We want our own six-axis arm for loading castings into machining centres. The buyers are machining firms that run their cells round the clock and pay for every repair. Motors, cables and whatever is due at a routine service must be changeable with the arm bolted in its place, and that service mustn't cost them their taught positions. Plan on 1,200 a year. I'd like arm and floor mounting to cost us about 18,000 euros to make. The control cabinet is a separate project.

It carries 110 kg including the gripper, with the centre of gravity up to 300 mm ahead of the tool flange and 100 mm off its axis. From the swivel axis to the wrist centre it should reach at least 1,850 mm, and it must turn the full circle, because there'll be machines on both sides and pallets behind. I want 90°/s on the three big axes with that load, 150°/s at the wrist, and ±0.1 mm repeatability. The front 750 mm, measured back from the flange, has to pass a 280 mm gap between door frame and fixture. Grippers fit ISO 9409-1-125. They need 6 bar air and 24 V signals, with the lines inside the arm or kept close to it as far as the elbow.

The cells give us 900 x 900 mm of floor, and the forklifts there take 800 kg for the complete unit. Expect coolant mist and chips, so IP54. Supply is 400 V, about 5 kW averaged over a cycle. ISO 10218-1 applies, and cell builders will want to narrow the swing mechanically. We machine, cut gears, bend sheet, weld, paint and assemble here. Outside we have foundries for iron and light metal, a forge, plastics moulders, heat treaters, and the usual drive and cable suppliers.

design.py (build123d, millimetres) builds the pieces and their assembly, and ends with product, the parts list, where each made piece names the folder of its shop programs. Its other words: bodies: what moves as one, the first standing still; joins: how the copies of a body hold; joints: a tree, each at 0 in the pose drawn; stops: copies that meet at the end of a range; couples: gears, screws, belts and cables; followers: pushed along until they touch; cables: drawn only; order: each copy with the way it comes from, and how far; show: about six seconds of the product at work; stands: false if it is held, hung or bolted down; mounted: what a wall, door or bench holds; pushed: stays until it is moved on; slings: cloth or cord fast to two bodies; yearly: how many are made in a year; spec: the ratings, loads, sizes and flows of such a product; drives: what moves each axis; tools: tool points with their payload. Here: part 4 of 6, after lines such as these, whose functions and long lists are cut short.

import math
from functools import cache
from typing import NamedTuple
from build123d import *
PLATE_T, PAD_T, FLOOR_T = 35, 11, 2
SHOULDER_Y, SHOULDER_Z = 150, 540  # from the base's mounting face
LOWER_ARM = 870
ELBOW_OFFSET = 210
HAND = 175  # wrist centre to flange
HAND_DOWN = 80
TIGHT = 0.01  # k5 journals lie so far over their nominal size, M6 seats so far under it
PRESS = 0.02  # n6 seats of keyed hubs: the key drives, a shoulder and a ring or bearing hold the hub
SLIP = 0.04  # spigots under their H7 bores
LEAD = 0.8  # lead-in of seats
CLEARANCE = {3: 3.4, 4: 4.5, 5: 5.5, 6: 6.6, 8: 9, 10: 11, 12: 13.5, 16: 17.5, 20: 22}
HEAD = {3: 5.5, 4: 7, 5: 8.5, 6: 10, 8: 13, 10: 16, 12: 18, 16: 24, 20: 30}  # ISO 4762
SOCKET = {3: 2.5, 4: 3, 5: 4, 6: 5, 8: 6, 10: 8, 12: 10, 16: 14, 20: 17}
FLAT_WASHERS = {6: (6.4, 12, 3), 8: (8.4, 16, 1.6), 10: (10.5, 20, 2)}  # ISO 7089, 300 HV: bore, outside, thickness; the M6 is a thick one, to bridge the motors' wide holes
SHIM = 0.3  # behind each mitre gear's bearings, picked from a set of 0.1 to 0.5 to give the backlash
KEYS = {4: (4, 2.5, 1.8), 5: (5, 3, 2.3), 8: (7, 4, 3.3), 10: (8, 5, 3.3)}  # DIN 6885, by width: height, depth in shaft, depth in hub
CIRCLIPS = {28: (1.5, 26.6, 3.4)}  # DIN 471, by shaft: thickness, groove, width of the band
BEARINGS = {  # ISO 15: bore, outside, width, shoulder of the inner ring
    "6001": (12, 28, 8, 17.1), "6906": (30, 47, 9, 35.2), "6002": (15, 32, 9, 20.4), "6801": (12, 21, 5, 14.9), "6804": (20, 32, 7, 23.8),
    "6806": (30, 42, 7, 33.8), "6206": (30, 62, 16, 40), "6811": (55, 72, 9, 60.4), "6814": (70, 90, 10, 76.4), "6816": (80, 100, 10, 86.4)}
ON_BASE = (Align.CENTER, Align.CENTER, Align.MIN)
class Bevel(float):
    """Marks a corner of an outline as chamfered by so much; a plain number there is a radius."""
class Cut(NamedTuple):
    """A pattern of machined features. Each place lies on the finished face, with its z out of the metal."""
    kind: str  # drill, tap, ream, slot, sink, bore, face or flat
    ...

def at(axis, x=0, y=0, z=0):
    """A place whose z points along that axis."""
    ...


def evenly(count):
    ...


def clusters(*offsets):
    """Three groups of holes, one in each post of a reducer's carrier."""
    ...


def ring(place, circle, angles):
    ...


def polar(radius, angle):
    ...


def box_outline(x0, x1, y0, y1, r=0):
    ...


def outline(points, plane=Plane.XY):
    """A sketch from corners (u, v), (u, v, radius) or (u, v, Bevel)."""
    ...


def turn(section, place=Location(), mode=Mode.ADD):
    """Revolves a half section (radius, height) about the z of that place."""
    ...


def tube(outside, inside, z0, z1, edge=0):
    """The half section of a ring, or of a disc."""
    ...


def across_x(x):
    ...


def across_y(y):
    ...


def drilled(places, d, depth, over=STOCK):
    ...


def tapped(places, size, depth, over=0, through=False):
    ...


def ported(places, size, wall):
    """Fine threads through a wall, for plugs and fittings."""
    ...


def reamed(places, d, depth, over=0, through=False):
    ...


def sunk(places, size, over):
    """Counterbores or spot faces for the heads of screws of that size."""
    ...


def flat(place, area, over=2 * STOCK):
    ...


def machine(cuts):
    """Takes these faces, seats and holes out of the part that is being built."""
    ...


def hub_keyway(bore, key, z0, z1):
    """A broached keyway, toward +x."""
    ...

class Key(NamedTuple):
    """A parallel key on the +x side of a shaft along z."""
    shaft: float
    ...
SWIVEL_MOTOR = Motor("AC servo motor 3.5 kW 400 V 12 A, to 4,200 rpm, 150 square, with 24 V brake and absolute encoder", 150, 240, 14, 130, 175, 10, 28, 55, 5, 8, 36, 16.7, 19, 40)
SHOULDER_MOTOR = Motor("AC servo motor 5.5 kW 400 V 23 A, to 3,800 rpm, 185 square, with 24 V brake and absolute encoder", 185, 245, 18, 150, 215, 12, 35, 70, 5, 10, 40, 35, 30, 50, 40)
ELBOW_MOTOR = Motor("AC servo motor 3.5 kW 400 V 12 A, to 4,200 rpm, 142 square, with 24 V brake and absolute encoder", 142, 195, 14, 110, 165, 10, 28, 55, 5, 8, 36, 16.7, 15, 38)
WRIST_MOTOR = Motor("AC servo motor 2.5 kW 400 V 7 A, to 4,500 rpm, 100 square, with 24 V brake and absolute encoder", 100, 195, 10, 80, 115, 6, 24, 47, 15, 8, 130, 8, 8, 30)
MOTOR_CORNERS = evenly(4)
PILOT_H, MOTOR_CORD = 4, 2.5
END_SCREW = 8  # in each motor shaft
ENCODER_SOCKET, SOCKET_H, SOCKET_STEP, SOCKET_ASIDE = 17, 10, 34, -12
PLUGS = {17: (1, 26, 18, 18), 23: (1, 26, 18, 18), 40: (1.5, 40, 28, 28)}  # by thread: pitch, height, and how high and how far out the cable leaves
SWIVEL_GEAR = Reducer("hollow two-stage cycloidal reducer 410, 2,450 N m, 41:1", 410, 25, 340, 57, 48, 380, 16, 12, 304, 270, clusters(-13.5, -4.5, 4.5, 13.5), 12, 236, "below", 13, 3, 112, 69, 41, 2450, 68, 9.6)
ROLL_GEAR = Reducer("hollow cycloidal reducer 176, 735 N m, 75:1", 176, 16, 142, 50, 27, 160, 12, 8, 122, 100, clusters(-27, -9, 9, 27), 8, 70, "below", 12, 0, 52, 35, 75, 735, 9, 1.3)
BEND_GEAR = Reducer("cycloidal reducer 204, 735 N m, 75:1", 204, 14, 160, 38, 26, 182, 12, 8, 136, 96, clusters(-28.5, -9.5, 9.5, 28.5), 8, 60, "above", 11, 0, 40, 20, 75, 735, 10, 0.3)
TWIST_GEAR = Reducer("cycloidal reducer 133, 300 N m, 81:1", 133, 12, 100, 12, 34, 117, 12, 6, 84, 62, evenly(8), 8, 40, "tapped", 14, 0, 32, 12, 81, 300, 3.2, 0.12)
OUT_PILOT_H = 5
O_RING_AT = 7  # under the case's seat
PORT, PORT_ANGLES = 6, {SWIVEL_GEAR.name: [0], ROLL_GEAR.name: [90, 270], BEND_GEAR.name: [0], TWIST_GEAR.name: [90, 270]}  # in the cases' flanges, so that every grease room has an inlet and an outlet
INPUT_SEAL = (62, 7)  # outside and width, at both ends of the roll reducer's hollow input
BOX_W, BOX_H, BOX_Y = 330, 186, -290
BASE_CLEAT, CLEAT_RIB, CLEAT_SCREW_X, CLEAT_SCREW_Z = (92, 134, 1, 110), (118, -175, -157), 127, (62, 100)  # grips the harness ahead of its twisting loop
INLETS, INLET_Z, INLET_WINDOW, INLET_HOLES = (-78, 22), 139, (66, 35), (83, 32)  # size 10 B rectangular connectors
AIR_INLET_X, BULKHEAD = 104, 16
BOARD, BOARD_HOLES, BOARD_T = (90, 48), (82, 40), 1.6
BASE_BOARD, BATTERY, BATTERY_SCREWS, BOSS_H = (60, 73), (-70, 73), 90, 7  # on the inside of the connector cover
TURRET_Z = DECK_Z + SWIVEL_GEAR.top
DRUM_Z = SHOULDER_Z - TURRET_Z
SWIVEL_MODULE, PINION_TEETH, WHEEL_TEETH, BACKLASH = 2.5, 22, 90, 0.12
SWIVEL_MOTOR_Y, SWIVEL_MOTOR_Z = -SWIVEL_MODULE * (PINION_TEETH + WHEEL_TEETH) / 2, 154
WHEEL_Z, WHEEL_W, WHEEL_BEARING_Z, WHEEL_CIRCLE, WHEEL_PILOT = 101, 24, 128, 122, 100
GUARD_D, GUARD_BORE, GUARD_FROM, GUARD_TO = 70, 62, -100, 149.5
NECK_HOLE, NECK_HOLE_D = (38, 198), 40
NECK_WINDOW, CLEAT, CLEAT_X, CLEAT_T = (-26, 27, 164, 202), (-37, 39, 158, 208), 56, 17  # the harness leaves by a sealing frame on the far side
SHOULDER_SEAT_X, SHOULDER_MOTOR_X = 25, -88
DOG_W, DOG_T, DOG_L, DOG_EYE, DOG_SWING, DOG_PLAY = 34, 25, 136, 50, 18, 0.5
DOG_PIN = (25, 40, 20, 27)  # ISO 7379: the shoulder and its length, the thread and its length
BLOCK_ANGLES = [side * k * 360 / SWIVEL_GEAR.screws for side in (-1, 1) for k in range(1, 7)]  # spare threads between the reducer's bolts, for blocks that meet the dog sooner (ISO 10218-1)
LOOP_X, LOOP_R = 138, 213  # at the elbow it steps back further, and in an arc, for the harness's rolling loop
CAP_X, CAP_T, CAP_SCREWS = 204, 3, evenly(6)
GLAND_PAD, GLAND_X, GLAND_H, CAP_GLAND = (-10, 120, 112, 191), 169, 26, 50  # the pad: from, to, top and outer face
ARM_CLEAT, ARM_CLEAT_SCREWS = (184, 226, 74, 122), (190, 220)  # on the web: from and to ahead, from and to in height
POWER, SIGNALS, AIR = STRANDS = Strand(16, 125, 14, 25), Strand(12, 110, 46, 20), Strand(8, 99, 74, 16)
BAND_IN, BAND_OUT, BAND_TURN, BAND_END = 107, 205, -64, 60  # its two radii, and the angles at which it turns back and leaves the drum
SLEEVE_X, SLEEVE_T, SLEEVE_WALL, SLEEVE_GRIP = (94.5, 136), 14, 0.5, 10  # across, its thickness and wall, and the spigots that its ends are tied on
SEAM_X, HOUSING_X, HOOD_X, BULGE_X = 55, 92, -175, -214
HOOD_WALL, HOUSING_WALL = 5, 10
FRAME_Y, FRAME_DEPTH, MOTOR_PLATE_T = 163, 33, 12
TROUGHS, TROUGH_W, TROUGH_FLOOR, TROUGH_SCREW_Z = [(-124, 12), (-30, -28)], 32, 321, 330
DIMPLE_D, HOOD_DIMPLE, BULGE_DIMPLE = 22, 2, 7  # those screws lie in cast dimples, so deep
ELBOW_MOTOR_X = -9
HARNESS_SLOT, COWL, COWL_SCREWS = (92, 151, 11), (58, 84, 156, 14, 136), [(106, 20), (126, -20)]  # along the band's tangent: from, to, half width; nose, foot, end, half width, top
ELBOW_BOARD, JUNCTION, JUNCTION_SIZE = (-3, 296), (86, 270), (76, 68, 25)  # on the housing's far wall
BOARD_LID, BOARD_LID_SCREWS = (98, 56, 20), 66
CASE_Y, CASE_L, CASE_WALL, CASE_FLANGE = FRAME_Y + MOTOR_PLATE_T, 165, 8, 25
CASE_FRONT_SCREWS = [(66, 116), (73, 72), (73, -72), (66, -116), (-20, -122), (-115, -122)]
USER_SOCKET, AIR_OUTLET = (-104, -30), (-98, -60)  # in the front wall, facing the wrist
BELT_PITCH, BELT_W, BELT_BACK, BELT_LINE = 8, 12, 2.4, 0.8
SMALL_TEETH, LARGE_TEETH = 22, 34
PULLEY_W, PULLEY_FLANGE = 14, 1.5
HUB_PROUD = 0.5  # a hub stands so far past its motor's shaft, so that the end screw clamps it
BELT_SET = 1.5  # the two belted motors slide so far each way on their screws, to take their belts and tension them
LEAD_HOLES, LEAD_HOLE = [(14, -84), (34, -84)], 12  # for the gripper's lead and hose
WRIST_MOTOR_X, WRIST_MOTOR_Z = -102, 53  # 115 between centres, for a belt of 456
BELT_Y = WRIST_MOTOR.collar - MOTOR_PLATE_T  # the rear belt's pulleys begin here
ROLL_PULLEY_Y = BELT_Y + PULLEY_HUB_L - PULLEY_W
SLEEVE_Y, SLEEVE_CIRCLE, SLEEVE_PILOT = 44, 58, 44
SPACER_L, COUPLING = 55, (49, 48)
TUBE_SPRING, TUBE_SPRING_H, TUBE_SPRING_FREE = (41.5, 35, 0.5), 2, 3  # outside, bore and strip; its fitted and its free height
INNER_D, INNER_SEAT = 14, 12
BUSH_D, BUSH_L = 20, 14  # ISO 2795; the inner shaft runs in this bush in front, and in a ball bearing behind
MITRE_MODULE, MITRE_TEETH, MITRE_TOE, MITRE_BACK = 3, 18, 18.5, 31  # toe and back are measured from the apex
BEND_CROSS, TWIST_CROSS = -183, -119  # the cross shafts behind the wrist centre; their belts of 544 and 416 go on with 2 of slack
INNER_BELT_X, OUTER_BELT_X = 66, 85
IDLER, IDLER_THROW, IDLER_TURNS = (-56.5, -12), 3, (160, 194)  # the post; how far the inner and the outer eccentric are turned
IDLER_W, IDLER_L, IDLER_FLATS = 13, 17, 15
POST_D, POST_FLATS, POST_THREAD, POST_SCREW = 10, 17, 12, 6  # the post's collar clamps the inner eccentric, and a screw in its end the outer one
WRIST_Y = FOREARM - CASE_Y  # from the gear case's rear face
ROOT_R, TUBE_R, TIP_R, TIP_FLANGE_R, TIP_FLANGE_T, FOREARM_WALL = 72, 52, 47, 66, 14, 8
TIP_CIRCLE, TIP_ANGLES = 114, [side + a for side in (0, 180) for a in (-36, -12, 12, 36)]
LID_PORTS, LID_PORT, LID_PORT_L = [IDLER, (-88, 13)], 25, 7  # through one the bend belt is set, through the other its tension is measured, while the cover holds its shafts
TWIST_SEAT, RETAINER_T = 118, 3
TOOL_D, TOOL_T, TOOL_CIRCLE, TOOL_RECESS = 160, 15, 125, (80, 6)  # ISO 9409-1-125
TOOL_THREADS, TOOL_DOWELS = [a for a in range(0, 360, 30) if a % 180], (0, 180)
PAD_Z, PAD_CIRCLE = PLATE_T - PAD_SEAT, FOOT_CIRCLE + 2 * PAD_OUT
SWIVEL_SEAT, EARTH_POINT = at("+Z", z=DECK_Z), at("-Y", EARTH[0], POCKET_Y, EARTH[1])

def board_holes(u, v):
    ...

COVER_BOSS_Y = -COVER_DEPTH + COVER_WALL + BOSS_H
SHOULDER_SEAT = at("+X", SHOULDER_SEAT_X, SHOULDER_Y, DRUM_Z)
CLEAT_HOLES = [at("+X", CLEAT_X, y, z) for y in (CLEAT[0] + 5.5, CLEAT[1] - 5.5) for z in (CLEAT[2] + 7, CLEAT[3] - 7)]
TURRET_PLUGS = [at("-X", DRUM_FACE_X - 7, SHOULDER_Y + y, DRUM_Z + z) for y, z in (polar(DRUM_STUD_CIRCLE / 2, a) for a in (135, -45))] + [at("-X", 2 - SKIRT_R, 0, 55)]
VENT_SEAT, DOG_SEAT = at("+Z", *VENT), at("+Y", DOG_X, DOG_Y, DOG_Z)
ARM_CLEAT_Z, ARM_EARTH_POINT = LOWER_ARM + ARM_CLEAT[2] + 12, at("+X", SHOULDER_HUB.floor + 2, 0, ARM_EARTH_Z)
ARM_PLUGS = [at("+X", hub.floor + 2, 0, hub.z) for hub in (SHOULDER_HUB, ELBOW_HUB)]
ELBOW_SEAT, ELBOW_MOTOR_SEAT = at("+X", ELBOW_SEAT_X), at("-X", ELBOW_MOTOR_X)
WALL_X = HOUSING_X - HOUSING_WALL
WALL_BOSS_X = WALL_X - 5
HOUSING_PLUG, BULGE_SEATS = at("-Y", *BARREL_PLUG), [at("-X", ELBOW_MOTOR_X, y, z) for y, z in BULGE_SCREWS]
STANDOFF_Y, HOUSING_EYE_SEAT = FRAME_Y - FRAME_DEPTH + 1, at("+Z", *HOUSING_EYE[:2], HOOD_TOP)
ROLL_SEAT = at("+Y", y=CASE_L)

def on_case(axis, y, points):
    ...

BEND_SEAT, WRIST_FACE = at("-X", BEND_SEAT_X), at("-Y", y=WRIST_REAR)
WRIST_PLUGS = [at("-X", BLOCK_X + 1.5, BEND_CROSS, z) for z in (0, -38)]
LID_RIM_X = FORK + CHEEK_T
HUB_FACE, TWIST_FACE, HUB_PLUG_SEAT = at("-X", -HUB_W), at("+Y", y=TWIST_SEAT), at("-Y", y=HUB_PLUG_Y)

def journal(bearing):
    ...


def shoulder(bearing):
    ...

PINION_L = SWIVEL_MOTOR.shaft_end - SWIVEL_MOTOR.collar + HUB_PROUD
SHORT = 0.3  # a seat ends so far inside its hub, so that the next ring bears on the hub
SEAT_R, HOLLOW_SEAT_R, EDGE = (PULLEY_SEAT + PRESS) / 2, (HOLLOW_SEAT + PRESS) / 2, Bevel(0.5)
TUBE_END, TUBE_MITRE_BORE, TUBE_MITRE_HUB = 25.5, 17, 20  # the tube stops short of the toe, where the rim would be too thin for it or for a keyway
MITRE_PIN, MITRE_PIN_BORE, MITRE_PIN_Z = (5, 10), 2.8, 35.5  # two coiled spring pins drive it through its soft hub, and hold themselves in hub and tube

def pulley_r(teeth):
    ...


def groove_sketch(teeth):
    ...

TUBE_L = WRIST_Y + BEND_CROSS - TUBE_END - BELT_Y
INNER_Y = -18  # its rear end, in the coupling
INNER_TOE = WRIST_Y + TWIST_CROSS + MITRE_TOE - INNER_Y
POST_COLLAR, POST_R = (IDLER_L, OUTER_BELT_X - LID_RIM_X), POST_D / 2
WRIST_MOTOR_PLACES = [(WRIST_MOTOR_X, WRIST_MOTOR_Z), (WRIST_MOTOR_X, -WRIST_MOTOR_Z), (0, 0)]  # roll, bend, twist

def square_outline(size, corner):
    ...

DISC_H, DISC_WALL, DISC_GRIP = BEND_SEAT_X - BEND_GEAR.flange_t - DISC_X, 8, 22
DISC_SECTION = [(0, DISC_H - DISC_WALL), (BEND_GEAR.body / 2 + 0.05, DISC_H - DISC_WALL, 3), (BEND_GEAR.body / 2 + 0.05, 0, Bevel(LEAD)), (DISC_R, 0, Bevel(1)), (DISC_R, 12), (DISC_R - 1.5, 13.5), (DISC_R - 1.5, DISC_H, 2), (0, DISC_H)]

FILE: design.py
DISC_CUTS = [drilled(ring(Pos(0, 0, DISC_H), BEND_GEAR.circle, evenly(BEND_GEAR.screws)), CLEARANCE[BEND_GEAR.screw], DISC_H, 0),
             sunk(ring(Pos(0, 0, DISC_GRIP), BEND_GEAR.circle, evenly(BEND_GEAR.screws)), BEND_GEAR.screw, DISC_H - DISC_GRIP),
             ported([Pos(55, 0, DISC_H)], 10, DISC_WALL)]


def make_reducer_cover():
    with BuildPart() as cover:
        turn(DISC_SECTION)
        machine(DISC_CUTS)
    return cover.part


TOOL_H = HAND - TWIST_SEAT - TWIST_GEAR.top
TOOL_GRIP = 8.5
TOOL_SECTION = [(0, OUT_PILOT_H + 1), (TWIST_GEAR.out_pilot / 2, OUT_PILOT_H + 1), (TWIST_GEAR.out_pilot / 2, 0, EDGE), (TWIST_GEAR.carrier / 2, 0, EDGE), (TWIST_GEAR.carrier / 2, TOOL_H - TOOL_T, 2),
                (TOOL_D / 2, TOOL_H - TOOL_T, Bevel(3)), (TOOL_D / 2, TOOL_H, Bevel(1)), (TOOL_RECESS[0] / 2, TOOL_H, Bevel(LEAD)), (TOOL_RECESS[0] / 2, TOOL_H - TOOL_RECESS[1]), (0, TOOL_H - TOOL_RECESS[1])]
TOOL_CUTS = [tapped(ring(Pos(0, 0, TOOL_H), TOOL_CIRCLE, TOOL_THREADS), 10, TOOL_T, through=True),
             reamed(ring(Pos(0, 0, TOOL_H), TOOL_CIRCLE, TOOL_DOWELS), 10, TOOL_T, through=True),
             drilled(ring(Pos(0, 0, TOOL_H - TOOL_RECESS[1]), TWIST_GEAR.out_circle, TWIST_GEAR.out_angles), CLEARANCE[8], TOOL_H - TOOL_RECESS[1], 0),
             sunk(ring(Pos(0, 0, TOOL_GRIP), TWIST_GEAR.out_circle, TWIST_GEAR.out_angles), 8, TOOL_H - TOOL_RECESS[1] - TOOL_GRIP)]


def make_tool_flange():
    with BuildPart() as flange:
        turn(TOOL_SECTION)
        machine(TOOL_CUTS)
    return flange.part


BOARD_HOLE = 3.2
BOARD_SOCKETS = {"trunk": (24, 12), "battery": (-24, 12), "new battery": (-31.5, 12), **{k: (-27 + 18 * k, -13) for k in range(4)}}  # where the leads plug in


def make_encoder_board():
    with BuildPart() as board:
        with BuildSketch():
            RectangleRounded(*BOARD, 2)
            with Locations(*board_holes(0, 0)):
                Circle(BOARD_HOLE / 2, mode=Mode.SUBTRACT)
        extrude(amount=BOARD_T)
    return board.part


# ================================================================ bought units, drawn to their sizes

def motor_zones(motor):
    """Where front shield, stator, rear shield, brake and encoder begin and end behind the flange."""
    return [-round(share * motor.length) for share in (0.11, 0.14, 0.58, 0.61, 0.68, 0.69, 0.83, 0.85, 0.96)]


def motor_sockets(motor):
    return [at("+X", motor.square / 2, SOCKET_ASIDE, -motor.sockets - k * SOCKET_STEP) for k in range(2)]


def motor_bearing_size(motor):
    """Bore, outside and width."""
    return motor.shaft + 6, 2 * motor.shaft + 8, round(0.06 * motor.length)


def make_motor_frame(motor):
    shield, _, _, rear, rear_end, *_, encoder_end = motor_zones(motor)
    bore, outside, width = motor_bearing_size(motor)
    room, small = 0.43 * motor.square, bore / 2 + 0.5
    with BuildPart() as frame:
        extrude(outline(square_outline(motor.square, Bevel(motor.bevel))), motor.length, (0, 0, -1))
        extrude(outline(square_outline(motor.square, 0.1 * motor.square)), motor.flange, (0, 0, -1))
        turn(tube(motor.pilot - SLIP, 0, 0, PILOT_H))
        turn(tube(motor.pilot + 5 + 2.72 * MOTOR_CORD, motor.pilot + 5, -0.78 * MOTOR_CORD, 0), mode=Mode.SUBTRACT)
        for place, d in zip(motor_sockets(motor), (motor.power_socket, ENCODER_SOCKET)):
            turn(tube(d, 0, -1, SOCKET_H), place)
        turn([(0, PILOT_H), (small, PILOT_H), (small, shield + width), (outside / 2, shield + width), (outside / 2, shield), (room, shield), (room, rear), (outside / 2, rear), (outside / 2, rear - width),
              (small + 3, rear - width), (small + 3, rear_end - 1), (room, rear_end - 1), (room, encoder_end), (0, encoder_end)], mode=Mode.SUBTRACT)
        if motor is SWIVEL_MOTOR:  # a finger recess in the encoder's cap
            machine([flat(at("-X", 4 - motor.square / 2, 0, 16 - motor.length), box_outline(-20, 20, -5, 5, 4))])
        hole = motor.screw + 2 * BELT_SET if motor is WRIST_MOTOR else CLEARANCE[motor.screw]
        machine([drilled(ring(Location(), motor.circle, MOTOR_CORNERS), hole, motor.flange, 0)])
    return frame.part


def make_motor_stator(motor):
    _, front, back, *_ = motor_zones(motor)
    outer, inner, coil = 0.43 * motor.square, 0.26 * motor.square + 0.8, 0.07 * motor.length
    with BuildPart() as stator:
        turn([(inner + 3, front, 3), (outer - 4, front, 3), (outer - 4, front - coil), (outer, front - coil), (outer, back + coil), (outer - 4, back + coil), (outer - 4, back, 3), (inner + 3, back, 3),
              (inner + 3, back + coil), (inner, back + coil), (inner, front - coil), (inner + 3, front - coil)])
    return stator.part


def motor_key(motor):
    length = motor.shaft_end - motor.collar - 6
    return Key(motor.shaft, motor.key, length, motor.shaft_end - 3 - length / 2)


def make_motor_rotor(motor):
    shield, front, back, rear, _, brake, brake_end, _, encoder_end = motor_zones(motor)
    seat, core, coil, disc = motor_bearing_size(motor)[0] / 2 - 0.02, 0.26 * motor.square, 0.07 * motor.length, brake - 5
    key, shaft = motor_key(motor), (motor.shaft + TIGHT) / 2
    with BuildPart() as rotor:
        turn([(0, motor.shaft_end), (shaft, motor.shaft_end, EDGE), (shaft, motor.collar), (seat, motor.collar), (seat, shield - 0.05), (seat + 3, shield - 0.05), (seat + 3, front - coil), (core, front - coil),
              (core, back + coil), (seat + 3, back + coil), (seat + 3, rear + 0.05), (seat, rear + 0.05), (seat, disc), (0.33 * motor.square, disc), (0.33 * motor.square, disc - 3), (seat, disc - 3),
              (seat, brake_end), (5, brake_end), (5, encoder_end + 6), (0, encoder_end + 6)])
        extrude(key.sketch(key.place), KEYS[motor.key][0] - 0.1, (1, 0, 0))
        machine([tapped([Pos(0, 0, motor.shaft_end)], END_SCREW, 19)])
    return rotor.part


def make_motor_brake(motor):
    *_, brake, brake_end, _, _ = motor_zones(motor)
    outer, inner, disc = 0.43 * motor.square, motor_bearing_size(motor)[0] / 2 + 2, brake - 5
    with BuildPart() as unit:
        turn([(inner, brake), (outer, brake), (outer, brake_end), (inner, brake_end), (inner, disc - 3.2), (0.34 * motor.square, disc - 3.2), (0.34 * motor.square, disc + 0.2), (inner, disc + 0.2)])
    return unit.part


def make_motor_encoder(motor):
    *_, encoder, encoder_end = motor_zones(motor)
    with BuildPart() as unit:
        turn([(5.3, encoder), (29, encoder, 2), (29, encoder_end), (0, encoder_end), (0, encoder_end + 5), (5.3, encoder_end + 5)])
    return unit.part


def make_motor_bearing(motor):
    bore, outside, width = motor_bearing_size(motor)
    with BuildPart() as bearing:
        turn(tube(outside, bore, 0, width, 0.5))
    return bearing.part


def motor_bearing_places(motor):
    shield, _, _, rear, *_ = motor_zones(motor)
    return [Pos(0, 0, shield), Pos(0, 0, rear - motor_bearing_size(motor)[2])]


class Layers(NamedTuple):
    """The inside of a reducer, from its lower face up: plate, planet wheels, two discs, plate."""
    low: float
    planets: float
    discs: float
    disc_t: float
    plate: float
    pin_r: float
    bearing_r: float
    bearing_w: float
    crank_r: float


def layers(gear):
    length = gear.spigot + gear.top
    planets = round((0.2 if gear.cranks else 0.27) * length) - gear.spigot
    discs, plate, pin_r = planets + round(0.13 * length) * bool(gear.cranks), gear.top - round(0.35 * length), gear.carrier / 2 - 3
    return Layers(-gear.spigot, planets, discs, (plate - discs) / 2, plate, pin_r, gear.carrier / 2 + round(0.26 * (gear.body - gear.carrier)), round(0.13 * length), (pin_r + gear.input / 2) / 2 - 0.5)


def cord(gear):
    return 3 if gear.cranks else 2


def spigot_d(gear):
    return gear.body - (4 if gear.cranks else 2) * SLIP


def grease_ports(gear):
    """Between the screws, on the rim of the case's flange."""
    return [Rot(0, 0, angle) * at("+X", gear.flange / 2 - 0.5, 0, gear.flange_t / 2) for angle in PORT_ANGLES.get(gear.name, ())]


def make_reducer_case(gear):
    inside, body, groove = layers(gear), spigot_d(gear) / 2, 0.68 * cord(gear)
    low, high = inside.low + 4 * (gear.held == "above"), gear.top - 4
    with BuildPart() as case:
        turn([(inside.bearing_r, low), (body, low, Bevel(1)), (body, -O_RING_AT - groove), (body - 0.78 * cord(gear), -O_RING_AT - groove), (body - 0.78 * cord(gear), groove - O_RING_AT), (body, groove - O_RING_AT), (body, 0),
              (gear.flange / 2, 0, Bevel(1)), (gear.flange / 2, gear.flange_t, Bevel(1)), (body, gear.flange_t), (body, high, Bevel(1)), (inside.bearing_r, high),
              (inside.bearing_r, inside.plate - 0.1), (inside.pin_r, inside.plate - 0.1), (inside.pin_r, inside.planets + 0.1), (inside.bearing_r, inside.planets + 0.1)])
        machine([drilled(ring(Pos(0, 0, gear.flange_t), gear.circle, evenly(gear.screws)), CLEARANCE[gear.screw], gear.flange_t, 0)])
        if gear is SWIVEL_GEAR:
            machine([drilled(ring(Pos(0, 0, gear.flange_t), gear.circle, BLOCK_ANGLES), CLEARANCE[gear.screw], gear.flange_t, 0)])
        for port in grease_ports(gear):
            start, end = (port * Pos(0, 0, -6)).position, Vector(0, 0, inside.plate - 3) + Plane(port).z_dir * (inside.pin_r - 1)
            machine([Cut("sink", [port], PORT + 4.5, 0, 1), ported([port], PORT, 7), drilled([Location(Plane(start, z_dir=start - end))], 3, (start - end).length, 0)])
    return case.part


def posts(gear, play=0.0):
    """The three posts that join a carrier's plates."""
    spread = 16 if gear.held == "tapped" else max(gear.out_angles[:len(gear.out_angles) // 3]) - 60
    r, half = gear.out_circle / 2, CLEARANCE[gear.out_screw] / 2 + 1 + play
    faces = []
    for middle in clusters(0):
        a, b, cap = middle - spread, middle + spread, math.degrees(half / r)
        faces.append(Face(Wire([Edge.make_three_point_arc(*(polar(*p) for p in arc)) for arc in (
            ((r + half, a), (r + half, middle), (r + half, b)), ((r + half, b), (r, b + cap), (r - half, b)), ((r - half, b), (r - half, middle), (r - half, a)), ((r - half, a), (r, a - cap), (r + half, a)))])))
    return faces


def crank_places(gear, z=0):
    return ring(Pos(0, 0, z), 2 * layers(gear).crank_r, range(0, 120 * gear.cranks, 120))


def carrier_bolts(gear):
    """Where the heads of the next link's bolts bear in the carrier, or where its threads begin."""
    place = {"below": Pos(0, 0, gear.out_depth - gear.spigot) * Rot(180, 0, 0), "above": Pos(0, 0, gear.top - gear.out_depth), "tapped": Pos(0, 0, gear.top)}[gear.held]
    return ring(place, gear.out_circle, gear.out_angles)


def output_face(gear):
    """The carrier's face that the next link is bolted to."""
    return at("-Z", z=-gear.spigot) if gear.held == "above" else at("+Z", z=gear.top)


def face_groove(gear):
    """The inner diameter of the groove in that face, between pilot and bolts."""
    return gear.out_pilot + 2 * cord(gear) - 1


def make_reducer_carrier(gear):
    inside, pilot, wide = layers(gear), gear.out_pilot - SLIP, gear.input + 0.1
    lower_bore, upper_bore = (gear.bore, wide) if gear is SWIVEL_GEAR else (gear.bore, gear.bore) if gear is BEND_GEAR else (wide, gear.bore)
    with BuildPart() as carrier:
        turn(tube(gear.carrier, lower_bore, inside.low + 0.5 * (gear is TWIST_GEAR), inside.planets, 0.5))
        turn(tube(gear.carrier, upper_bore, inside.plate, gear.top, 0.5))
        if gear.held == "above":
            turn(tube(pilot, lower_bore, inside.low - OUT_PILOT_H, inside.low + 1))
            for z0, z1 in ((-18, inside.planets), (inside.plate, 14)):
                turn(tube(wide, 0, z0 - 0.1, z1 + 0.1), mode=Mode.SUBTRACT)
        else:
            turn(tube(pilot, upper_bore, gear.top - 1, gear.top + OUT_PILOT_H))
        if gear is SWIVEL_GEAR:
            turn(tube(gear.bore + 2, GUARD_BORE, inside.low, GUARD_FROM + gear.top))
        if gear is ROLL_GEAR:
            turn(tube(wide, 0, inside.plate, inside.plate + INPUT_SEAL[1] + 2), mode=Mode.SUBTRACT)
            for z in (inside.low, inside.plate):
                turn(tube(INPUT_SEAL[0], 0, z, z + INPUT_SEAL[1]), mode=Mode.SUBTRACT)
        else:  # the others are open to their pilots, so an O-ring keeps the grease out of the joint
            turn(tube(face_groove(gear) + 2.72 * cord(gear), face_groove(gear), -0.78 * cord(gear), 0), output_face(gear), Mode.SUBTRACT)
        for face in posts(gear):
            extrude(Pos(0, 0, inside.planets) * face, inside.plate - inside.planets, (0, 0, 1))
        if gear.cranks:
            machine([Cut("sink", crank_places(gear, inside.planets - 8), 0.08 * gear.carrier, 0, inside.plate - inside.planets + 16)])
        if gear.held == "tapped":
            machine([tapped(carrier_bolts(gear), gear.out_screw, gear.out_depth, through=True)])
        else:
            machine([drilled(carrier_bolts(gear), CLEARANCE[gear.out_screw], gear.spigot + gear.top, 0), sunk(carrier_bolts(gear), gear.out_screw, gear.out_depth)])
    return carrier.part


def make_reducer_disc(gear):
    inside = layers(gear)
    with BuildPart() as disc:  # its lobes are left off
        turn(tube(2 * inside.pin_r - 0.4, gear.input + (6 if gear.cranks else 0.1), 0.4, inside.disc_t - 0.4))
        for face in posts(gear, 0.6):
            extrude(face, inside.disc_t, (0, 0, 1), mode=Mode.SUBTRACT)
        if gear.cranks:
            machine([drilled(crank_places(gear, inside.disc_t), 0.16 * gear.carrier, inside.disc_t, 0)])
    return disc.part


def make_reducer_crank(gear):
    inside = layers(gear)
    with BuildPart() as crank:  # a planet wheel, and an eccentric in each disc
        turn(tube(0.08 * gear.carrier, 0, inside.planets - 8, inside.plate + 8))
        turn(tube(2 * inside.crank_r - gear.input - 0.4, 0, inside.planets + 1, inside.discs - 1))
        turn(tube(0.16 * gear.carrier, 0, inside.discs, inside.plate))
    return crank.part


def make_reducer_bearing(gear):
    inside = layers(gear)
    with BuildPart() as bearing:
        turn(tube(2 * inside.bearing_r, gear.carrier + 0.06, 0, inside.bearing_w, 0.5))
    return bearing.part


def reducer_bearing_places(gear):
    inside = layers(gear)
    return [Pos(0, 0, inside.planets + 0.1 - inside.bearing_w), Pos(0, 0, inside.plate - 0.1)]


def make_reducer_seal(gear):
    inside = layers(gear)
    z = inside.low + 4 if gear.held == "above" else gear.top - 8
    lip = gear.carrier / 2 - 0.15 * (inside.bearing_r - gear.carrier / 2)  # as it is before the carrier spreads it
    with BuildPart() as seal:
        turn([(inside.bearing_r, z), (inside.bearing_r, z + 4), (inside.bearing_r - 1.5, z + 4), (lip, z + 3), (lip, z + 2), (inside.bearing_r - 1.5, z + 1.5), (inside.bearing_r - 1.5, z)])
    return seal.part


def seal_places(unit, gear):
    """A reducer whose rear face stands in the open has a second lip seal there."""
    return [unit, unit * Pos(0, 0, layers(gear).low + gear.top - 4) * FLIP]


def make_lip_seal(shaft, outside, width):
    """Its lip, toward z = 0, is drawn as it is before the shaft spreads it."""
    r, lip = outside / 2, shaft / 2 - 0.06 * (outside - shaft)
    with BuildPart() as seal:
        turn([(r, 0), (r, width), (shaft / 2 + 0.5, width), (lip, 0.3 * width), (shaft / 2 + 1, 0.2 * width), (shaft / 2 + 1.2, 0.65 * width), (r - 1, 0.65 * width), (r - 1, 0)])
    return seal.part


def make_o_ring(groove_d, thickness):
    with BuildPart() as o_ring:
        Torus((groove_d + thickness) / 2, thickness / 2)
    return o_ring.part


def make_motor_o_ring(motor):
    return make_o_ring(motor.pilot + 5.6, MOTOR_CORD)


def make_reducer_o_ring(gear):
    return make_o_ring(spigot_d(gear) - 1.56 * cord(gear), cord(gear))


def make_face_o_ring(gear):
    return make_o_ring(face_groove(gear), cord(gear))


def face_o_ring_place(gear):
    return output_face(gear) * Pos(0, 0, -0.28 * cord(gear))


INPUT_WEB = 9


def make_input_gear(gear, motor, motor_z):
    """The sun wheel that a main reducer comes with, bored for its motor's shaft."""
    start, end = motor_z + motor.collar, motor_z + motor.shaft_end + HUB_PROUD
    with BuildPart() as sun:
        turn([(motor.shaft / 2, start, EDGE), (gear.input / 2, start, EDGE), (gear.input / 2, end + INPUT_WEB, EDGE), (CLEARANCE[END_SCREW] / 2, end + INPUT_WEB), (CLEARANCE[END_SCREW] / 2, end), (motor.shaft / 2, end)])
        hub_keyway(motor.shaft, motor.key, start, end)
    return sun.part


SWIVEL_SLEEVE_HOLES = ring(Pos(0, 0, SWIVEL_GEAR.top + WHEEL_Z), WHEEL_CIRCLE, evenly(6))
ROLL_SLEEVE_HOLES = ring(Pos(0, 0, SLEEVE_Y - CASE_L) * Rot(180, 0, 0), SLEEVE_CIRCLE, evenly(4))


def make_swivel_input():
    top, step, bore = SWIVEL_GEAR.top + WHEEL_Z, SWIVEL_GEAR.top + WHEEL_BEARING_Z, GUARD_D + 2
    with BuildPart() as sleeve:
        turn(tube(SWIVEL_GEAR.input, bore, layers(SWIVEL_GEAR).planets + 0.1, top))
        turn(tube(WHEEL_CIRCLE + 16, bore, top - 16, top))
        turn([(bore / 2, top), ((WHEEL_PILOT - SLIP) / 2, top), ((WHEEL_PILOT - SLIP) / 2, top + WHEEL_W, EDGE), (shoulder("6816"), top + WHEEL_W), (shoulder("6816"), step), (journal("6816"), step),
              (journal("6816"), step + BEARINGS["6816"][2], EDGE), (bore / 2, step + BEARINGS["6816"][2])])
        machine([tapped(SWIVEL_SLEEVE_HOLES, 6, 16, through=True)])
    return sleeve.part


def make_roll_input():
    end = SLEEVE_Y - CASE_L
    with BuildPart() as sleeve:
        turn(tube(ROLL_GEAR.input, ROLL_GEAR.bore, end, layers(ROLL_GEAR).plate + INPUT_SEAL[1] + 1))
        turn(tube(2 * journal("6814"), ROLL_GEAR.bore, end + SHORT, end + BEARINGS["6814"][2]))
        turn(tube(2 * shoulder("6814"), ROLL_GEAR.bore, end + BEARINGS["6814"][2], end + 14))
        turn(tube(66, ROLL_GEAR.bore, end, end + 1))
        turn(tube(SLEEVE_PILOT - SLIP, ROLL_GEAR.bore, end - 3.5, end))
        machine([tapped(ROLL_SLEEVE_HOLES, 5, 10)])
    return sleeve.part


def make_eccentric(gear, bore, z0, z1):
    """The keyed input of a wrist reducer."""
    with BuildPart() as shaft:
        turn(tube(gear.input, bore, z0, z1, 0.5))
        hub_keyway(bore, 5, z0, z1)
    return shaft.part


@cache
def make_cap_screw(size, length):
    with BuildPart() as screw:  # ISO 4762
        tip = min(0.12 * size, 0.6)
        turn([(0, -length), (size / 2, -length, Bevel(tip)), (size / 2, 0), (HEAD[size] / 2, 0), (HEAD[size] / 2, size, Bevel(0.09 * size)), (0, size)])
        with BuildSketch(Plane.XY.offset(size)):
            RegularPolygon(SOCKET[size] / 2, 6, major_radius=False)
        extrude(amount=-0.55 * size, mode=Mode.SUBTRACT)
    return screw.part


@cache
def make_inner_ring(kind):
    bore, _, width, race = BEARINGS[kind]
    with BuildPart() as inner:
        turn([(bore / 2, 0, Bevel(0.3)), (race / 2, 0), (race / 2, width), (bore / 2, width, Bevel(0.3))])
    return inner.part


@cache
def make_outer_ring(kind):
    _, outside, width, race = BEARINGS[kind]
    with BuildPart() as outer:
        turn([(race / 2 + 0.03, 0), (outside / 2, 0, Bevel(0.3)), (outside / 2, width, Bevel(0.3)), (race / 2 + 0.03, width)])
    return outer.part


def make_circlip(shaft):
    thickness, groove, band = CIRCLIPS[shaft]
    with BuildPart() as clip:  # DIN 471; its eyes are left off
        turn(tube(groove + 2 * band, groove, -thickness / 2, thickness / 2))
        with Locations((-shaft / 2, 0)):
            Box(shaft / 2, 3, thickness, mode=Mode.SUBTRACT)
    return clip.part

def make_bush():
    with BuildPart() as bush:
        turn(tube(BUSH_D + PRESS, INNER_D + 0.06, 0, BUSH_L, 0.3))
    return bush.part


def make_dowel(d, length):
    with BuildPart() as dowel:  # ISO 2338
        turn(tube(d, 0, 0, length, 0.1 * d))
    return dowel.part


def make_spring_pin():
    with BuildPart() as pin:  # ISO 8748, as it sits in its hole; its coils are drawn as one wall
        turn(tube(MITRE_PIN[0] + PRESS, MITRE_PIN_BORE, 0, MITRE_PIN[1], 0.4))
    return pin.part


def make_key(key):
    with BuildPart() as bar:  # DIN 6885 A
        extrude(key.sketch(), KEYS[key.width][0], (0, 0, 1))
    return bar.part


def make_flat_washer(size):
    bore, outside, thickness = FLAT_WASHERS[size]
    with BuildPart() as washer:
        turn(tube(outside, bore, 0, thickness))
    return washer.part


def make_shim(outside, bore):
    with BuildPart() as shim:
        turn(tube(outside - 0.1, bore, 0, SHIM))
    return shim.part


def make_wave_spring():
    with BuildPart() as spring:  # drawn as the ring that its waves fill when it is fitted
        turn(tube(*TUBE_SPRING[:2], 0, TUBE_SPRING_H))
    return spring.part


def make_belt(*wheels):
    """A toothed belt, drawn by its back, anticlockwise round wheels (x, y, radius)."""
    with BuildPart() as belt:  # its teeth are left off
        for back, mode in ((BELT_BACK, Mode.ADD), (0.02, Mode.SUBTRACT)):
            circles = [(Vector(x, y), r + back) for x, y, r in wheels]
            following = circles[1:] + circles[:1]
            normals = [math.degrees(math.atan2((b - a).Y, (b - a).X) + math.asin((r - s) / (b - a).length)) - 90 for (a, r), (b, s) in zip(circles, following)]
            edges = []
            for (centre, r), (ahead, s), arriving, leaving in zip(circles, following, normals[-1:] + normals[:-1], normals):
                wrap = (leaving - arriving) % 360
                edges += [Edge.make_three_point_arc(*(centre + polar(r, arriving + wrap * k / 2) for k in range(3))), Edge.make_line(centre + polar(r, leaving), ahead + polar(s, leaving))]
            extrude(Face(Wire(edges)), BELT_W, (0, 0, 1), mode=mode)
    return belt.part


def make_motor_belt():
    return make_belt((0, 0, pulley_r(SMALL_TEETH)), (math.hypot(WRIST_MOTOR_X, WRIST_MOTOR_Z), 0, pulley_r(LARGE_TEETH)))


def make_wrist_belt(cross, turned):
    r, (ahead, up) = pulley_r(SMALL_TEETH), polar(IDLER_THROW, turned)
    return make_belt((0, 0, r), (IDLER[0] + ahead - cross, IDLER[1] + up, r), (-cross, 0, r))


def make_idler():
    with BuildPart() as idler:  # its eccentric, its ball bearing and its wheel are drawn as one
        turn(tube(2 * pulley_r(SMALL_TEETH), 0, 1, 1 + IDLER_W), Pos(IDLER_THROW, 0))
        with Locations((IDLER_THROW, 0)), PolarLocations(0, SMALL_TEETH):
            add(Solid.extrude(groove_sketch(SMALL_TEETH), (0, 0, IDLER_L)), mode=Mode.SUBTRACT)
        turn(tube(18, 0, 0, 1))
        with BuildSketch():
            RegularPolygon(IDLER_FLATS / 2, 6, major_radius=False)
        extrude(amount=IDLER_L)
        machine([drilled([Pos(0, 0, IDLER_L)], POST_D + 0.1, IDLER_L, 0)])
    return idler.part


def make_set_screw(size, length):
    with BuildPart() as screw:  # ISO 4026
        turn([(0, -length), (size / 2, -length, Bevel(0.6)), (size / 2, 0), (0, 0)])
        with BuildSketch():
            RegularPolygon(size / 4, 6, major_radius=False)
        extrude(amount=-2.3, mode=Mode.SUBTRACT)
    return screw.part


def make_blanking_plug():
    with BuildPart() as plug:
        with BuildSketch():
            RegularPolygon(LID_PORT / 2 + 0.5, 6, major_radius=False)
        extrude(amount=4)
        turn([(0, -1.5), (LID_PORT / 2 - 2.5, -1.5), (LID_PORT / 2 - 2.5, -LID_PORT_L), (LID_PORT / 2, -LID_PORT_L, EDGE), (LID_PORT / 2, 0), (LID_PORT / 2 + 2.5, 0), (LID_PORT / 2 + 2.5, 1), (0, 1)])
    return plug.part


def make_coupling():
    d, length = COUPLING
    grip = WRIST_MOTOR.shaft_end - WRIST_MOTOR.collar + 1
    with BuildPart() as coupling:
        turn([(WRIST_MOTOR.shaft / 2, 0, EDGE), (d / 2, 0, Bevel(1)), (d / 2, 20), (d / 2 - 4, 20), (d / 2 - 4, 34), (d / 2, 34), (d / 2, length, Bevel(1)), (journal("6801"), length, EDGE), (journal("6801"), grip), (WRIST_MOTOR.shaft / 2, grip)])
        hub_keyway(WRIST_MOTOR.shaft, WRIST_MOTOR.key, 0, grip)
    return coupling.part


def make_plug(socket):
    _, height, level, reach = PLUGS[socket]
    with BuildPart() as plug:  # angled; its cable leaves toward +x
        turn([(socket / 2, 0), (socket / 2 + 2.5, 0, EDGE), (socket / 2 + 2.5, height, 4), (0, height), (0, SOCKET_H), (socket / 2, SOCKET_H)])
        turn(tube(socket / 2 + 3, 0, 0, reach), at("+X", z=level))
    return plug.part


INLET_IN = 22


def make_inlet():
    with BuildPart() as inlet:  # rectangular connector, size 10 B
        Box(INLET_HOLES[0] + 10, INLET_HOLES[1] + 11, 4, align=ON_BASE)
        extrude(outline(box_outline(-36, 36, -19, 19, 4)), 20)
        extrude(outline(box_outline(-32, 32, -16, 16, 3)), -INLET_IN)
        extrude(outline(box_outline(-33, 33, -16, 16, 2), Plane.XY.offset(8)), 12, mode=Mode.SUBTRACT)
        machine([drilled([Pos(i * INLET_HOLES[0] / 2, j * INLET_HOLES[1] / 2, 4) for i in (-1, 1) for j in (-1, 1)], CLEARANCE[4], 4, 0)])
    return inlet.part


FITTING_IN = 28


def make_fitting(outside, bore, way):
    """A bulkhead fitting or socket that screws into the wall; its hose or lead enters from behind."""
    with BuildPart() as fitting:
        with BuildSketch():
            RegularPolygon(10, 6, major_radius=False)
        extrude(amount=3)
        turn([(0, -FITTING_IN), (6, -FITTING_IN), (6, -10), (BULKHEAD / 2, -10), (BULKHEAD / 2, outside, EDGE), (0, outside)])
        turn(tube(bore, 0, -2, outside), mode=Mode.SUBTRACT)
        if way:
            turn(tube(way, 0, -FITTING_IN, 0), mode=Mode.SUBTRACT)
    return fitting.part


def make_screw_plug(size=10, length=8):
    with BuildPart() as plug:  # like DIN 908
        turn([(0, -length), (size / 2, -length, EDGE), (size / 2, 0), (size / 2 + 2, 0), (size / 2 + 2, 3, EDGE), (0, 3)])
        with BuildSketch(Plane.XY.offset(3)):
            RegularPolygon(size / 4, 6, major_radius=False)
        extrude(amount=-size / 2, mode=Mode.SUBTRACT)
    return plug.part


def ways(holes, z0, z1):
    """Takes a hole (x, y, diameter) for each cable out of the part that is being built."""
    for x, y, d in holes:
        turn(tube(d, 0, z0, z1), Pos(x, y), Mode.SUBTRACT)


GLAND_THREAD, GLAND_NUT = 10, 6


def make_gland(size, holes):
    flats = size + 4
    with BuildPart() as gland:  # its body, seal and nut are drawn as one
        with BuildSketch():
            RegularPolygon(flats / 2, 6, major_radius=False, rotation=30)
        extrude(amount=5)
        turn([(0, -GLAND_THREAD), (size / 2, -GLAND_THREAD, EDGE), (size / 2, 8), (flats / 2, 8), (flats / 2, GLAND_H, 3), (0, GLAND_H)])
        ways(holes, -GLAND_THREAD, GLAND_H)
    return gland.part


def make_gland_nut():
    with BuildPart() as nut:
        with BuildSketch():
            RegularPolygon(CAP_GLAND / 2 + 5, 6, major_radius=False)
            Circle(CAP_GLAND / 2, mode=Mode.SUBTRACT)
        extrude(amount=GLAND_NUT)
    return nut.part


def make_bung(d, depth, holes=()):
    """A rubber bush or blind grommet that is pushed into a hole."""
    with BuildPart() as bung:
        turn([(0, -depth), (d / 2, -depth, Bevel(1)), (d / 2, 0), (d / 2 + 2, 0), (d / 2 + 2, 2, 1), (0, 2)])
        ways(holes, -depth, 2)
        if d > LEAD_HOLE:
            turn(tube(d - 6, 0, -depth, -2), mode=Mode.SUBTRACT)
    return bung.part


def make_board_lid():
    length, width, height = BOARD_LID
    with BuildPart() as lid:  # its gasket and its membrane entries are drawn as part of it
        extrude(outline(box_outline(-6, 6, -BOARD_LID_SCREWS / 2 - 4, BOARD_LID_SCREWS / 2 + 4, 3)), 3)
        extrude(outline(box_outline(-length / 2, length / 2, -width / 2, width / 2, 5)), height)
        extrude(outline(box_outline(2 - length / 2, length / 2 - 2, 2 - width / 2, width / 2 - 2, 3)), height - 2, mode=Mode.SUBTRACT)
        ways([(*BOARD_SOCKETS[k], 7) for k in ("trunk", *range(4))], 0, height)
        machine([drilled([Pos(0, side * BOARD_LID_SCREWS / 2, 3) for side in (-1, 1)], CLEARANCE[3], 3, 0)])
    return lid.part


def make_eared_box(length, width, height, holes):
    """A battery pack or junction block, with an ear at each end."""
    with BuildPart() as box:
        extrude(outline(box_outline(-holes / 2 - 5, holes / 2 + 5, -width / 2, width / 2, 3)), 3)
        extrude(outline(box_outline(-length / 2, length / 2, -width / 2, width / 2, 2)), height)
        machine([drilled([Pos(side * holes / 2, 0, 3) for side in (-1, 1)], CLEARANCE[3], 3, 0)])
    return box.part


def make_standoff(length):
    with BuildPart() as standoff:
        with BuildSketch():
            RegularPolygon(5, 6, major_radius=False)
        extrude(amount=length)
        turn(tube(6, 0, -10, 0))
        machine([tapped([Pos(0, 0, length)], 6, 14)])
    return standoff.part


def make_dog_pin():
    d, length, thread, thread_l = DOG_PIN
    with BuildPart() as screw:  # ISO 7379
        turn([(0, -length - thread_l), (thread / 2, -length - thread_l, Bevel(1)), (thread / 2, -length), ((d - SLIP) / 2, -length, EDGE), ((d - SLIP) / 2, 0), (18, 0), (18, 16, Bevel(1.5)), (0, 16)])
        with BuildSketch(Plane.XY.offset(16)):
            RegularPolygon(6, 6, major_radius=False)
        extrude(amount=-10, mode=Mode.SUBTRACT)
    return screw.part


def make_earth_lug():
    with BuildPart() as lug:
        extrude(outline(box_outline(-6, 15, -6, 6, 5)), 1)
        turn(tube(6, 0, 0, 10), Pos(11, 0))
        machine([drilled([Pos(0, 0, 1)], 6.4, 1, 0)])
    return lug.part


class Lead(NamedTuple):
    """A cable or hose that passes the swivel: its height in the base, where it rises in the guard tube, and where it leaves the turret (y, z) and enters the shoulder cap."""
    d: float
    level: float
    lane: tuple
    leaves: tuple
    enters: tuple = ()


LINES = {
    "air": Lead(AIR.d, 7, (21, 14), (14, 170), (-4, 13)), "signals": Lead(SIGNALS.d, 18, (7, 16), (16, 183), (7, 7)),
    "shoulder power": Lead(14, 32, (-16, 16), (33, 200)), "power": Lead(POWER.d, 48, (-4, 0), (0, 182), (-4, -5)),
    "swivel power": Lead(12, 63, (6, -17), (-17, 184)), "earth": Lead(4, 72, (-16, -2), (-2, 195), (5, -15)),
    "shoulder encoder": Lead(6, 78, (-6, 26), (46, 191)), "swivel encoder": Lead(6, 85, (-12, -20), (-20, 196))}
LEFT_LINES = ("shoulder power", "shoulder encoder")  # these two leave by the bush in the neck's left side
BAND_X, CLEAT_L = 105, 20  # where the lines, one over the other, pass the base's cleat


def make_base_cleat():
    with BuildPart() as cleat:  # its halves and inserts are drawn as one
        extrude(outline(box_outline(*BASE_CLEAT, 3)), CLEAT_L)
        ways([(BAND_X, line.level, line.d) for line in LINES.values()] + [(CLEAT_SCREW_X, z, CLEARANCE[6]) for z in CLEAT_SCREW_Z], 0, CLEAT_L)
    return cleat.part


def make_cleat():
    with BuildPart() as cleat:  # its halves, gasket and inserts are drawn as one
        extrude(outline(box_outline(*CLEAT, 4)), CLEAT_T)
        ways([(*line.leaves, line.d) for name, line in LINES.items() if name not in LEFT_LINES] + [(*tuple(place.position)[1:], CLEARANCE[5]) for place in CLEAT_HOLES], 0, CLEAT_T)
    return cleat.part


ARM_CLEAT_H = LOOP_X - HOUSING_X - 2
ARM_CLEAT_THREADS = [Pos(y, ARM_CLEAT_Z - LOWER_ARM, ARM_CLEAT_H) for y in ARM_CLEAT_SCREWS]
BAND_U = (BAND_OUT - BAND_IN) / 2


def band_section(x, middle, wall=0):
    """The band across its length, in a frame whose z lies so far along the elbow's axis: (across its thickness, across its width)."""
    return box_outline(middle - SLEEVE_T / 2 + wall, middle + SLEEVE_T / 2 - wall, SLEEVE_X[0] + wall - x, SLEEVE_X[1] - wall - x, 2 - wall)


def make_elbow_cleat():
    x, low, high = LOOP_X - ARM_CLEAT_H, *ARM_CLEAT[2:]
    with BuildPart() as cleat:  # the band's moulded end, into which the two trunks plug from above; its contacts are left off
        extrude(outline(box_outline(*ARM_CLEAT, 3)), ARM_CLEAT_H)
        extrude(outline(band_section(x, BAND_OUT, SLEEVE_WALL), across_y(low)), SLEEVE_GRIP, (0, -1, 0))
        machine([drilled([at("+Y", BAND_OUT, high, AIR.band_x - x)], AIR.d, high - low + SLEEVE_GRIP, 0), tapped(ARM_CLEAT_THREADS, 5, 15)])
    return cleat.part


def make_cowl():
    nose, foot, end, half, top = *COWL[:4], COWL[4] - HOUSING_X
    with BuildPart() as cowl:  # the band's other moulded end, from which two round tails go on; its gasket and splices are drawn as part of it
        for x, y in COWL_SCREWS:
            extrude(outline(box_outline(x - 6, x + 6, *sorted((0, y + math.copysign(5, y))), 3)), 3)
        extrude(outline([(nose, 2.5), (foot, 2.5), (foot, 0), (end, 0), (end, top, top - 3), (nose, top)], across_y(0)), half, both=True)
        extrude(outline([(foot + 2, -1), (end - 4, -1), (end - 4, top - 3, top - 6), (foot + 2, top - 3)], across_y(0)), HARNESS_SLOT[2], both=True, mode=Mode.SUBTRACT)
        extrude(outline(band_section(HOUSING_X, 0, SLEEVE_WALL), across_x(nose)), SLEEVE_GRIP, (-1, 0, 0))
        machine([drilled([at("-X", nose - SLEEVE_GRIP, 0, AIR.band_x - HOUSING_X)], AIR.d, foot + 2 - nose + SLEEVE_GRIP, 0)])
        ways([(*hole, CLEARANCE[5]) for hole in COWL_SCREWS], 0, 3)
    return cowl.part


def make_band_sleeve():
    out, back, leaves = Vector(polar(BAND_OUT, BAND_TURN)), Vector(polar(BAND_IN, BAND_TURN)), Vector(polar(BAND_IN, BAND_END))
    with BuildPart() as sleeve:
        with BuildLine() as path:
            Line((BAND_OUT, ARM_CLEAT[2]), (BAND_OUT, 0))
            TangentArc((BAND_OUT, 0), out, tangent=(0, -1))
            TangentArc(out, back, tangent=polar(1, BAND_TURN - 90))
            TangentArc(back, leaves, tangent=polar(1, BAND_TURN + 90))
            PolarLine(leaves, COWL[0], BAND_END + 90)
        for wall, mode in ((0, Mode.ADD), (SLEEVE_WALL, Mode.SUBTRACT)):
            sweep(outline(band_section(0, BAND_OUT, wall), across_y(ARM_CLEAT[2])), path.wire(), mode=mode)
    return sleeve.part


def make_grommet():
    return make_bung(NECK_HOLE_D, 18, [(LINES[name].leaves[0] - NECK_HOLE[0], NECK_HOLE[1] - LINES[name].leaves[1], LINES[name].d) for name in LEFT_LINES])


# ================================================================ where everything stands

BASE = Pos(0, 0, PAD_Z + PAD_T)
FLOOR = BASE * Pos(0, 0, -FLOOR_T)
COVER = BASE * Pos(0, BOX_Y, 0)
TURRET = BASE * Pos(0, 0, TURRET_Z)
ARM = BASE * Pos(0, SHOULDER_Y, SHOULDER_Z)
ELBOW = ARM * Pos(0, 0, LOWER_ARM)
CASE = ELBOW * Pos(0, CASE_Y, ELBOW_OFFSET)
WRIST = CASE * Pos(0, WRIST_Y, 0)
TILT = WRIST * Rot(-HAND_DOWN, 0, 0)
FLIP = Rot(180, 0, 0)

SWIVEL_UNIT, SHOULDER_UNIT, ELBOW_UNIT = BASE * SWIVEL_SEAT, TURRET * SHOULDER_SEAT, ELBOW * ELBOW_SEAT
ROLL_UNIT, BEND_UNIT, TWIST_UNIT = CASE * ROLL_SEAT, WRIST * BEND_SEAT, TILT * TWIST_FACE
BEND_OUT = TILT * BEND_SEAT  # the bend reducer's carrier, which turns with the tilting body
TOOL = TWIST_UNIT * Pos(0, 0, TWIST_GEAR.top)

SWIVEL_DRIVE = TURRET * Pos(0, SWIVEL_MOTOR_Y, SWIVEL_MOTOR_Z) * FLIP
SHOULDER_DRIVE = TURRET * at("+X", SHOULDER_MOTOR_X, SHOULDER_Y, DRUM_Z) * Rot(0, 0, -90)
ELBOW_DRIVE = ELBOW * at("+X", ELBOW_MOTOR_X)
WRIST_DRIVES = [CASE * at("+Y", x, -MOTOR_PLATE_T - back, z) * Rot(0, 0, sockets) for (x, z), back, sockets in zip(WRIST_MOTOR_PLACES, (0, 0, SPACER_L), (90, 180, 0))]
SWIVEL_ROTOR = SWIVEL_DRIVE * Rot(0, 0, -90 + 180 / PINION_TEETH)
TWIST_ROTOR = WRIST_DRIVES[2]
DRIVES = [  # each motor, and how its power plug and its encoder plug are turned
    (SWIVEL_DRIVE, SWIVEL_MOTOR, (180, 180)), (SHOULDER_DRIVE, SHOULDER_MOTOR, (180, 180)), (ELBOW_DRIVE, ELBOW_MOTOR, (0, 0)),
    *((place, WRIST_MOTOR, turns) for place, turns in zip(WRIST_DRIVES, ((90, 180), (90, 270), (90, 0))))]
POWER_PLUGS, ENCODER_PLUGS = ([place * motor_sockets(motor)[k] * Rot(0, 0, turns[k]) for place, motor, turns in DRIVES] for k in range(2))
PLUG_WAYS = [Plane(plug).z_dir for plug in POWER_PLUGS]
PINION = SWIVEL_ROTOR * Pos(0, 0, SWIVEL_MOTOR.collar + PINION_L) * FLIP
WHEEL = TURRET * at("+Z", z=WHEEL_Z)
WASHERS = [PINION * FLIP, *(place * Pos(0, 0, WRIST_MOTOR.shaft_end + HUB_PROUD) for place in WRIST_DRIVES[:2])]
MOTOR_PULLEYS = [WASHERS[1] * FLIP, WRIST_DRIVES[1] * Pos(0, 0, WRIST_MOTOR.collar)]
ARM_BELTS = [CASE * Location(Plane((x, y + 1, z), (-x, 0, -z), (0, 1, 0))) for (x, z), y in zip(WRIST_MOTOR_PLACES, (ROLL_PULLEY_Y, BELT_Y))]
ROLL_WHEEL = CASE * at("+Y", y=ROLL_PULLEY_Y)
TUBE = CASE * Location(Plane((0, BELT_Y, 0), (1, 0, 0), (0, 1, 0)))
INNER = CASE * Location(Plane((0, INNER_Y, 0), (1, 0, 0), (0, 1, 0)))
HALF_TOOTH = Rot(0, 0, 180 / MITRE_TEETH)
TUBE_GEAR, INNER_GEAR = TUBE * Pos(0, 0, TUBE_L + TUBE_END) * FLIP, INNER * Pos(0, 0, INNER_TOE - MITRE_TOE)
CROSS_GEARS = [WRIST * at("+X", y=y) * Rot(0, 0, 90) for y in (BEND_CROSS, TWIST_CROSS)]
CROSS_PULLEYS = [CROSS_GEARS[0] * Pos(0, 0, OUTER_BELT_X + PULLEY_W) * FLIP, CROSS_GEARS[1] * Pos(0, 0, INNER_BELT_X)]
HOLLOW_GEAR, TAIL_GEAR = TILT * at("+X") * HALF_TOOTH, TILT * Location(Plane((0, 0, 0), (1, 0, 0), (0, 1, 0)))
BEND_SHAFT = WRIST * at("+X")
JUNCTION_PLACE = ELBOW * at("-X", WALL_BOSS_X, *JUNCTION) * Rot(0, 0, 90)
BOARDS = [COVER * at("+Y", BASE_BOARD[0], COVER_BOSS_Y, BASE_BOARD[1]) * Rot(0, 0, 90), ELBOW * at("-X", WALL_BOSS_X, *ELBOW_BOARD)]
BATTERY_PLACE = COVER * at("+Y", BATTERY[0], COVER_BOSS_Y, BATTERY[1]) * Rot(0, 0, 90)
BOARD_LID_PLACE = ELBOW * at("-X", WALL_X, *ELBOW_BOARD)
OUTLETS = [CASE * place for place in on_case("+Y", CASE_L, (USER_SOCKET, AIR_OUTLET))]
MOTOR_PLATE = CASE * Location(across_y(0))
SHOULDER_GLAND = ARM * at("+X", CAP_X + CAP_T)
EARTH_POINTS = [BASE * EARTH_POINT, ARM * ARM_EARTH_POINT * Rot(0, 0, -90)]
POST = WRIST * at("+X", LID_RIM_X, *IDLER)
IDLERS = [POST * Pos(0, 0, z) * Rot(0, 0, turned) for z, turned in zip((0, POST_COLLAR[1]), IDLER_TURNS)]
PORTS = [unit * port for unit, gear in ((SWIVEL_UNIT, SWIVEL_GEAR), (ROLL_UNIT, ROLL_GEAR), (BEND_UNIT, BEND_GEAR), (TWIST_UNIT, TWIST_GEAR)) for port in grease_ports(gear)]
INPUT_SEALS = [ROLL_UNIT * Pos(0, 0, INPUT_SEAL[1] - ROLL_GEAR.spigot) * FLIP, ROLL_UNIT * Pos(0, 0, layers(ROLL_GEAR).plate)]
STANDOFFS = [(ELBOW * at("-Y", x, STANDOFF_Y, TROUGH_SCREW_Z), STANDOFF_Y - y - HOOD_WALL) for x, y in TROUGHS]
BULGE_STANDOFF = ELBOW_MOTOR_X - BULGE_X - BULGE_DIMPLE - HOOD_WALL
DISC = BEND_UNIT * Pos(0, 0, BEND_GEAR.flange_t)
GREASE_PLUGS = [*(TURRET * place for place in TURRET_PLUGS), ELBOW * HOUSING_PLUG, *(WRIST * place for place in WRIST_PLUGS), DISC * DISC_CUTS[2].places[0], *(ARM * place for place in ARM_PLUGS),
                TURRET * VENT_SEAT]
DOG = TURRET * DOG_SEAT * Pos(0, 0, DOG_PLAY / 2)


def within(frame, places):
    return [frame * place for place in places]


def case_screws(unit, gear, grip=0):
    return ring(unit * Pos(0, 0, gear.flange_t + grip), gear.circle, evenly(gear.screws))


def motor_screws(place, motor):
    return ring(place * Pos(0, 0, -motor.flange) * FLIP, motor.circle, MOTOR_CORNERS)


def hub_screws(hub):
    return ring(ARM * at("+X", hub.floor, 0, hub.z), hub.gear.out_circle, hub.gear.out_angles)


WASHER_SEATS = {  # size and places
    "Case washer": (10, within(CASE, on_case("+Y", CASE_FLANGE, CASE_FRONT_SCREWS))),
    "Wrist washer": (8, ring(WRIST * WRIST_FACE * Pos(0, 0, TIP_FLANGE_T), TIP_CIRCLE, TIP_ANGLES)),
    "Idler washer": (POST_SCREW, [IDLERS[1] * Pos(0, 0, IDLER_L)]),
    "Motor washer": (WRIST_MOTOR.screw, [seat for place in WRIST_DRIVES for seat in motor_screws(place, WRIST_MOTOR)])}
